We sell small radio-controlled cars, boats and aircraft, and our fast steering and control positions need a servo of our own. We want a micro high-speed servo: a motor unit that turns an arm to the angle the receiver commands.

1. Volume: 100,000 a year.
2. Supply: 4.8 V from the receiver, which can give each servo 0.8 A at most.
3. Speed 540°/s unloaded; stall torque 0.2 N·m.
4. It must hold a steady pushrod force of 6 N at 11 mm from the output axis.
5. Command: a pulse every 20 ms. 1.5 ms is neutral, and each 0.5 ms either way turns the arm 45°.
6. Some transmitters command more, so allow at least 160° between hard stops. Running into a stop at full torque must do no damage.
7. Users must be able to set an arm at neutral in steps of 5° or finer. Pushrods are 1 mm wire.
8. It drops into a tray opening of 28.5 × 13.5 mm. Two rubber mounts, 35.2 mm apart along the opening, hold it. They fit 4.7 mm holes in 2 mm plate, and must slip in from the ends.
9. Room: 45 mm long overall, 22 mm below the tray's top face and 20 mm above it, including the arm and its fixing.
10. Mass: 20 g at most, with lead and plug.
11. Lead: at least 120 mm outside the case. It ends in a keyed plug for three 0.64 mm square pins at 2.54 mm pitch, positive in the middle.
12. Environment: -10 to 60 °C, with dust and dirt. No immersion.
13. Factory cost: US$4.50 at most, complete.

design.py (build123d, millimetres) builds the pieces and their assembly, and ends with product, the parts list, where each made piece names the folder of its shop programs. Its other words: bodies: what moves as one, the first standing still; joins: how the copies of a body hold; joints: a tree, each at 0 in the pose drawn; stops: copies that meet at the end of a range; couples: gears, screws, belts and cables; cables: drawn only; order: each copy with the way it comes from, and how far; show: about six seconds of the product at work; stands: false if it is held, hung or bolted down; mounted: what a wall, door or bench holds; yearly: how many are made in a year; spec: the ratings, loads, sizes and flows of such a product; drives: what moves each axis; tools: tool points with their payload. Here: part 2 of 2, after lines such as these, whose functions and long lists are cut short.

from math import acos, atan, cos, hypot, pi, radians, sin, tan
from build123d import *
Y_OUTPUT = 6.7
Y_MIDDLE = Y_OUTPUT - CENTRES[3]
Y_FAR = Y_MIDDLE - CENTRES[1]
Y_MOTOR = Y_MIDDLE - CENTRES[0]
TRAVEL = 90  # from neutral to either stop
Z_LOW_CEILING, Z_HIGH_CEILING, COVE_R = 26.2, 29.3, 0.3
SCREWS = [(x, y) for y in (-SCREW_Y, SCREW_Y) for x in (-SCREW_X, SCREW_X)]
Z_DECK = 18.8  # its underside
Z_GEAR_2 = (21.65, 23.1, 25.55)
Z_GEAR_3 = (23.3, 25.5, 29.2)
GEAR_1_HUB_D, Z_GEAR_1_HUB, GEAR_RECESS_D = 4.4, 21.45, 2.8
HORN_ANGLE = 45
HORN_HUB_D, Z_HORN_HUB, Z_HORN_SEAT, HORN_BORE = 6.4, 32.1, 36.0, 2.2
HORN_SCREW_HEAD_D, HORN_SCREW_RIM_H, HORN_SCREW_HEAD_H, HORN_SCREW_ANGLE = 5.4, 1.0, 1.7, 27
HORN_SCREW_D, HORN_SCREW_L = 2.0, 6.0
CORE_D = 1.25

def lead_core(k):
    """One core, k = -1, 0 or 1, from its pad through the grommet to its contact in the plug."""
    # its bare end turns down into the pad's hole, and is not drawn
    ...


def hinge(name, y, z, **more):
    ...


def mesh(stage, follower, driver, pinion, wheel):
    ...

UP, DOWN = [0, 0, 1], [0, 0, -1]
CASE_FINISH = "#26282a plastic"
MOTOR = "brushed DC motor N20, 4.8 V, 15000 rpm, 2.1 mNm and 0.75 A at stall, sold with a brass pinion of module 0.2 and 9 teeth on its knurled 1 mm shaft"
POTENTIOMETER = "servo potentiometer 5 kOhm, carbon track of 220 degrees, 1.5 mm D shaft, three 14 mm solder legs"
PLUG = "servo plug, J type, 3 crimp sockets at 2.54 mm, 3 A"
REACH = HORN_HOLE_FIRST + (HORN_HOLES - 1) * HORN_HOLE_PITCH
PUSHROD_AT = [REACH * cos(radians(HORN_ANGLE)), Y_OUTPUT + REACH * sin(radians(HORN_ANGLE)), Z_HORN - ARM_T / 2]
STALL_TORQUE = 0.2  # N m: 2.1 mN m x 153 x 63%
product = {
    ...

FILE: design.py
    "pieces": {
        "Top cover": {"folder": "top_cover", "material": "PBT-GF30", "finish": CASE_FINISH},
        "Middle case": {"folder": "middle_case", "material": "PBT-GF30", "finish": CASE_FINISH},
        "Bottom cover": {"folder": "bottom_cover", "material": "PBT-GF30", "finish": CASE_FINISH},
        "Label": {"folder": "label", "material": "PET", "finish": "#dccb8c plastic"},
        # teeth, pins and journal run in a film of silicone grease, which is no piece here
        "First gear": {"folder": "first_gear", "material": "acetal (POM)", "finish": "white plastic"},
        "Second gear": {"folder": "second_gear", "material": "PA6-GF30", "finish": "white plastic"},
        "Third gear": {"folder": "third_gear", "material": "PA6-GF30", "finish": "#3a3a3a plastic"},
        "Output gear": {"folder": "output_gear", "material": "PA6-GF30", "finish": "black plastic"},
        "Output bush": {"folder": "output_bush", "material": "brass C360", "finish": "brass"},
        "Horn": {"folder": "horn", "material": "acetal (POM)", "finish": CASE_FINISH},
        "Grommet": {"folder": "grommet", "material": "rubber NBR", "finish": "black rubber"},
        "Control board": {"folder": "control_board", "material": "FR4", "finish": "green plastic"},
        "Case screw": {"bought": "TAPPING 1.6x24"},
        "Horn screw": {"bought": "servo horn screw: tapping screw 2 x 6 with a wide head", "material": "steel", "finish": "blackened steel", "grams": 0.3,
                       "threads": [{"male": True, "d": HORN_SCREW_D, "pitch": -0.6, "from": [0, 0, 0], "to": [0, 0, -HORN_SCREW_L]}]},
        "Middle pin": {"bought": "dowel pin 1.2 x 11, hardened to 60 HRC and ground", "material": "bearing steel 100Cr6", "finish": "steel", "grams": 0.1},
        "Far pin": {"bought": "dowel pin 1.2 x 5.5, hardened to 60 HRC and ground", "material": "bearing steel 100Cr6", "finish": "steel", "grams": 0.05},
        # the armature is weighed with the can, and the shaft's knurl is drawn plain
        "Motor": {"bought": MOTOR, "material": "steel", "finish": "zinc steel", "grams": 5.6},
        "Motor end cap": {"bought": MOTOR, "material": "PBT", "finish": "black plastic", "grams": 0.3},
        "Motor shaft": {"bought": MOTOR, "material": "steel", "finish": "steel", "grams": 0.1},
        "Motor pinion": {"bought": MOTOR, "material": "brass", "finish": "brass", "grams": 0.02},
        "Potentiometer": {"bought": POTENTIOMETER, "material": "PBT", "finish": "#1f4f8f plastic", "grams": 0.67},
        "Potentiometer shaft": {"bought": POTENTIOMETER, "material": "brass", "finish": "brass", "grams": 0.13},
        "Plug housing": {"bought": PLUG, "material": "PBT", "finish": "black plastic", "grams": 0.25},
        "Plug contact": {"bought": PLUG, "material": "phosphor bronze", "finish": "gold", "grams": 0.05},
    },
    "bodies": {
        "case": ["Middle case-1"],
        "output": ["Output gear-1", "Horn-1", "Horn screw-1", "Potentiometer shaft-1"],
        "third gear": ["Third gear-1"],
        "second gear": ["Second gear-1"],
        "first gear": ["First gear-1"],
        "rotor": ["Motor shaft-1", "Motor pinion-1"],
    },
    "joins": [
        ["Motor pinion-1", "Motor shaft-1", "press"],
        ["Output bush-1", "Top cover-1", "press"],
        ["Middle pin-1", "Middle case-1", "press"],
        ["Far pin-1", "Middle case-1", "press"],
        ["Potentiometer shaft-1", "Output gear-1", "press"],
        ["Horn-1", "Output gear-1", "press"],
        # motor and potentiometer are centred by their pilots and gripped by ribs; a dab of glue at the ribs, far from their bearings, secures each
        ["Motor-1", "Middle case-1", "glue"],
        ["Potentiometer-1", "Middle case-1", "glue"],
        # the motor's two tags and the potentiometer's three legs are tinned brass, and are drawn as one with their bodies
        ["Control board-1", "Motor end cap-1", "solder"],
        ["Control board-1", "Potentiometer-1", "solder"],
        ["Label-1", "Top cover-1", "glue"],  # by its own adhesive back
    ],
    "joints": [
        hinge("output", Y_OUTPUT, Z_HIGH_CEILING, range=[-TRAVEL, TRAVEL]),
        hinge("third gear", Y_MIDDLE, Z_GEAR_3[1]),
        hinge("second gear", Y_FAR, Z_GEAR_2[1]),
        hinge("first gear", Y_MIDDLE, Z_GEAR_1_HUB),
        hinge("rotor", Y_MOTOR, Z_DECK),
    ],
    "stops": [{"joint": "output", "at": end, "between": ["Output gear-1", "Middle case-1"]} for end in (-TRAVEL, TRAVEL)],
    # the motor drives the train; the couples count back from the commanded joint
    "couples": [
        mesh(3, "third gear", "output", "Third gear-1", "Output gear-1"),
        mesh(2, "second gear", "third gear", "Second gear-1", "Third gear-1"),
        mesh(1, "first gear", "second gear", "First gear-1", "Second gear-1"),
        mesh(0, "rotor", "first gear", "Motor pinion-1", "First gear-1"),
    ],
    "drives": [{"joint": "output", "by": ["Motor-1", "Motor shaft-1"], "rated": 0.07, "peak": STALL_TORQUE, "speed": 540, "brake": False}],
    # the payload is a pushrod's steady force of 6 N, which acts across the axis
    "tools": [{"on": "Horn-1", "at": PUSHROD_AT, "payload_kg": 0.6}],
    # Supply: 4.8 V from the receiver, 10 mA at rest and 0.75 A at stall, by the red and black cores (0.13 mm2) to J1.
    # Command: a pulse every 20 ms, by the white core to J1 and the controller U1; 1.5 ms is neutral, and each 0.5 ms turns 45 degrees.
    # Stop: there is no button, brake or fuse; without pulses the bridge is off.
    # Limits: U1 reads the motor's current at the shunt R1, holds it to 0.77 A, and cuts it to a third when a stall lasts 1 s.
    # Over the last 10 degrees before a hard stop, U1 drives toward it with a third of the voltage.
    # Motor: soldered into the board at M1 and driven by the bridge Q1 to Q4 (4 A each).
    # Potentiometer: 2.5 V and 0.5 mA from U1's regulator, by its three legs in RV1; its wiper goes to U1's position input.
    "cables": [
        *[{"d": CORE_D, "finish": finish, "through": lead_core(k)} for k, finish in ((-1, "black plastic"), (0, "#d8202f plastic"), (1, "white plastic"))],
    ],
    "order": [
        {"put": ["Middle case-1"]},
        {"put": ["Middle pin-1", "Far pin-1"], "from": UP, "travel": 6},
        {"put": ["Motor-1", "Motor end cap-1", "Motor shaft-1", "Motor pinion-1"], "from": DOWN, "travel": 20},
        {"put": ["Potentiometer-1", "Potentiometer shaft-1"], "from": DOWN, "travel": 25},
        {"put": ["First gear-1"], "from": UP, "travel": 13},
        {"put": ["Second gear-1"], "from": UP, "travel": 10},
        {"put": ["Third gear-1"], "from": UP, "travel": 9},
        # the case is still open below, so an anvil backs the potentiometer while the output gear is pushed onto its shaft
        {"put": ["Output gear-1"], "from": UP, "travel": 11},
        {"group": "cover", "steps": [{"put": ["Top cover-1"]}, {"put": ["Output bush-1"], "from": DOWN, "travel": 14}]},
        {"put": ["@cover"], "from": UP, "travel": 18},
        # the board drops over three legs and two tags, which stand clear of the rim and are soldered from below
        # the lead comes with its plug; it is bonded into the grommet, whose flange takes its pull, and soldered to the board beforehand
        {"put": ["Control board-1"], "from": DOWN, "travel": 6},
        {"put": ["Grommet-1"], "from": DOWN, "travel": 6},
        {"put": ["Plug housing-1", "Plug contact-1", "Plug contact-2", "Plug contact-3"], "from": UP, "travel": 10},
        {"put": ["Bottom cover-1"], "from": DOWN, "travel": 8},
        {"put": [f"Case screw-{k + 1}" for k in range(len(SCREWS))], "from": DOWN, "travel": 27},
        {"put": ["Label-1"], "from": UP, "travel": 10},
        {"put": ["Horn-1"], "from": UP, "travel": 6},
        {"put": ["Horn screw-1"], "from": UP, "travel": 9},
    ],
    "show": [
        {"move": {"output": 45}, "seconds": 0.8},
        {"move": {"output": -45}, "seconds": 1.2},
        {"move": {"output": 85}, "seconds": 1.4},
        {"move": {"output": -85}, "seconds": 1.7},
        {"move": {"output": 0}, "seconds": 0.9},
    ],
    "stands": False,
    "mounted": ["Top cover-1"],  # its tabs are screwed to a model's tray through rubber mounts
    "spec": {
        "grams": 17,
        "volts": 4.8,
        "size": [None, None, Z_HORN_SEAT + HORN_SCREW_HEAD_H],
        "work": [{"drive": "rotor", "by": "motor", "out": "output", "travel": 2 * TRAVEL, "newtons": 1000 * STALL_TORQUE, "rated": 2.1}],
        "loads": [{"joint": "output", "newton_metres": STALL_TORQUE},
                  {"on": "Horn-1", "newtons": 1000 * STALL_TORQUE / REACH, "way": [-sin(radians(HORN_ANGLE)), cos(radians(HORN_ANGLE)), 0], "at": PUSHROD_AT}],
    },
}
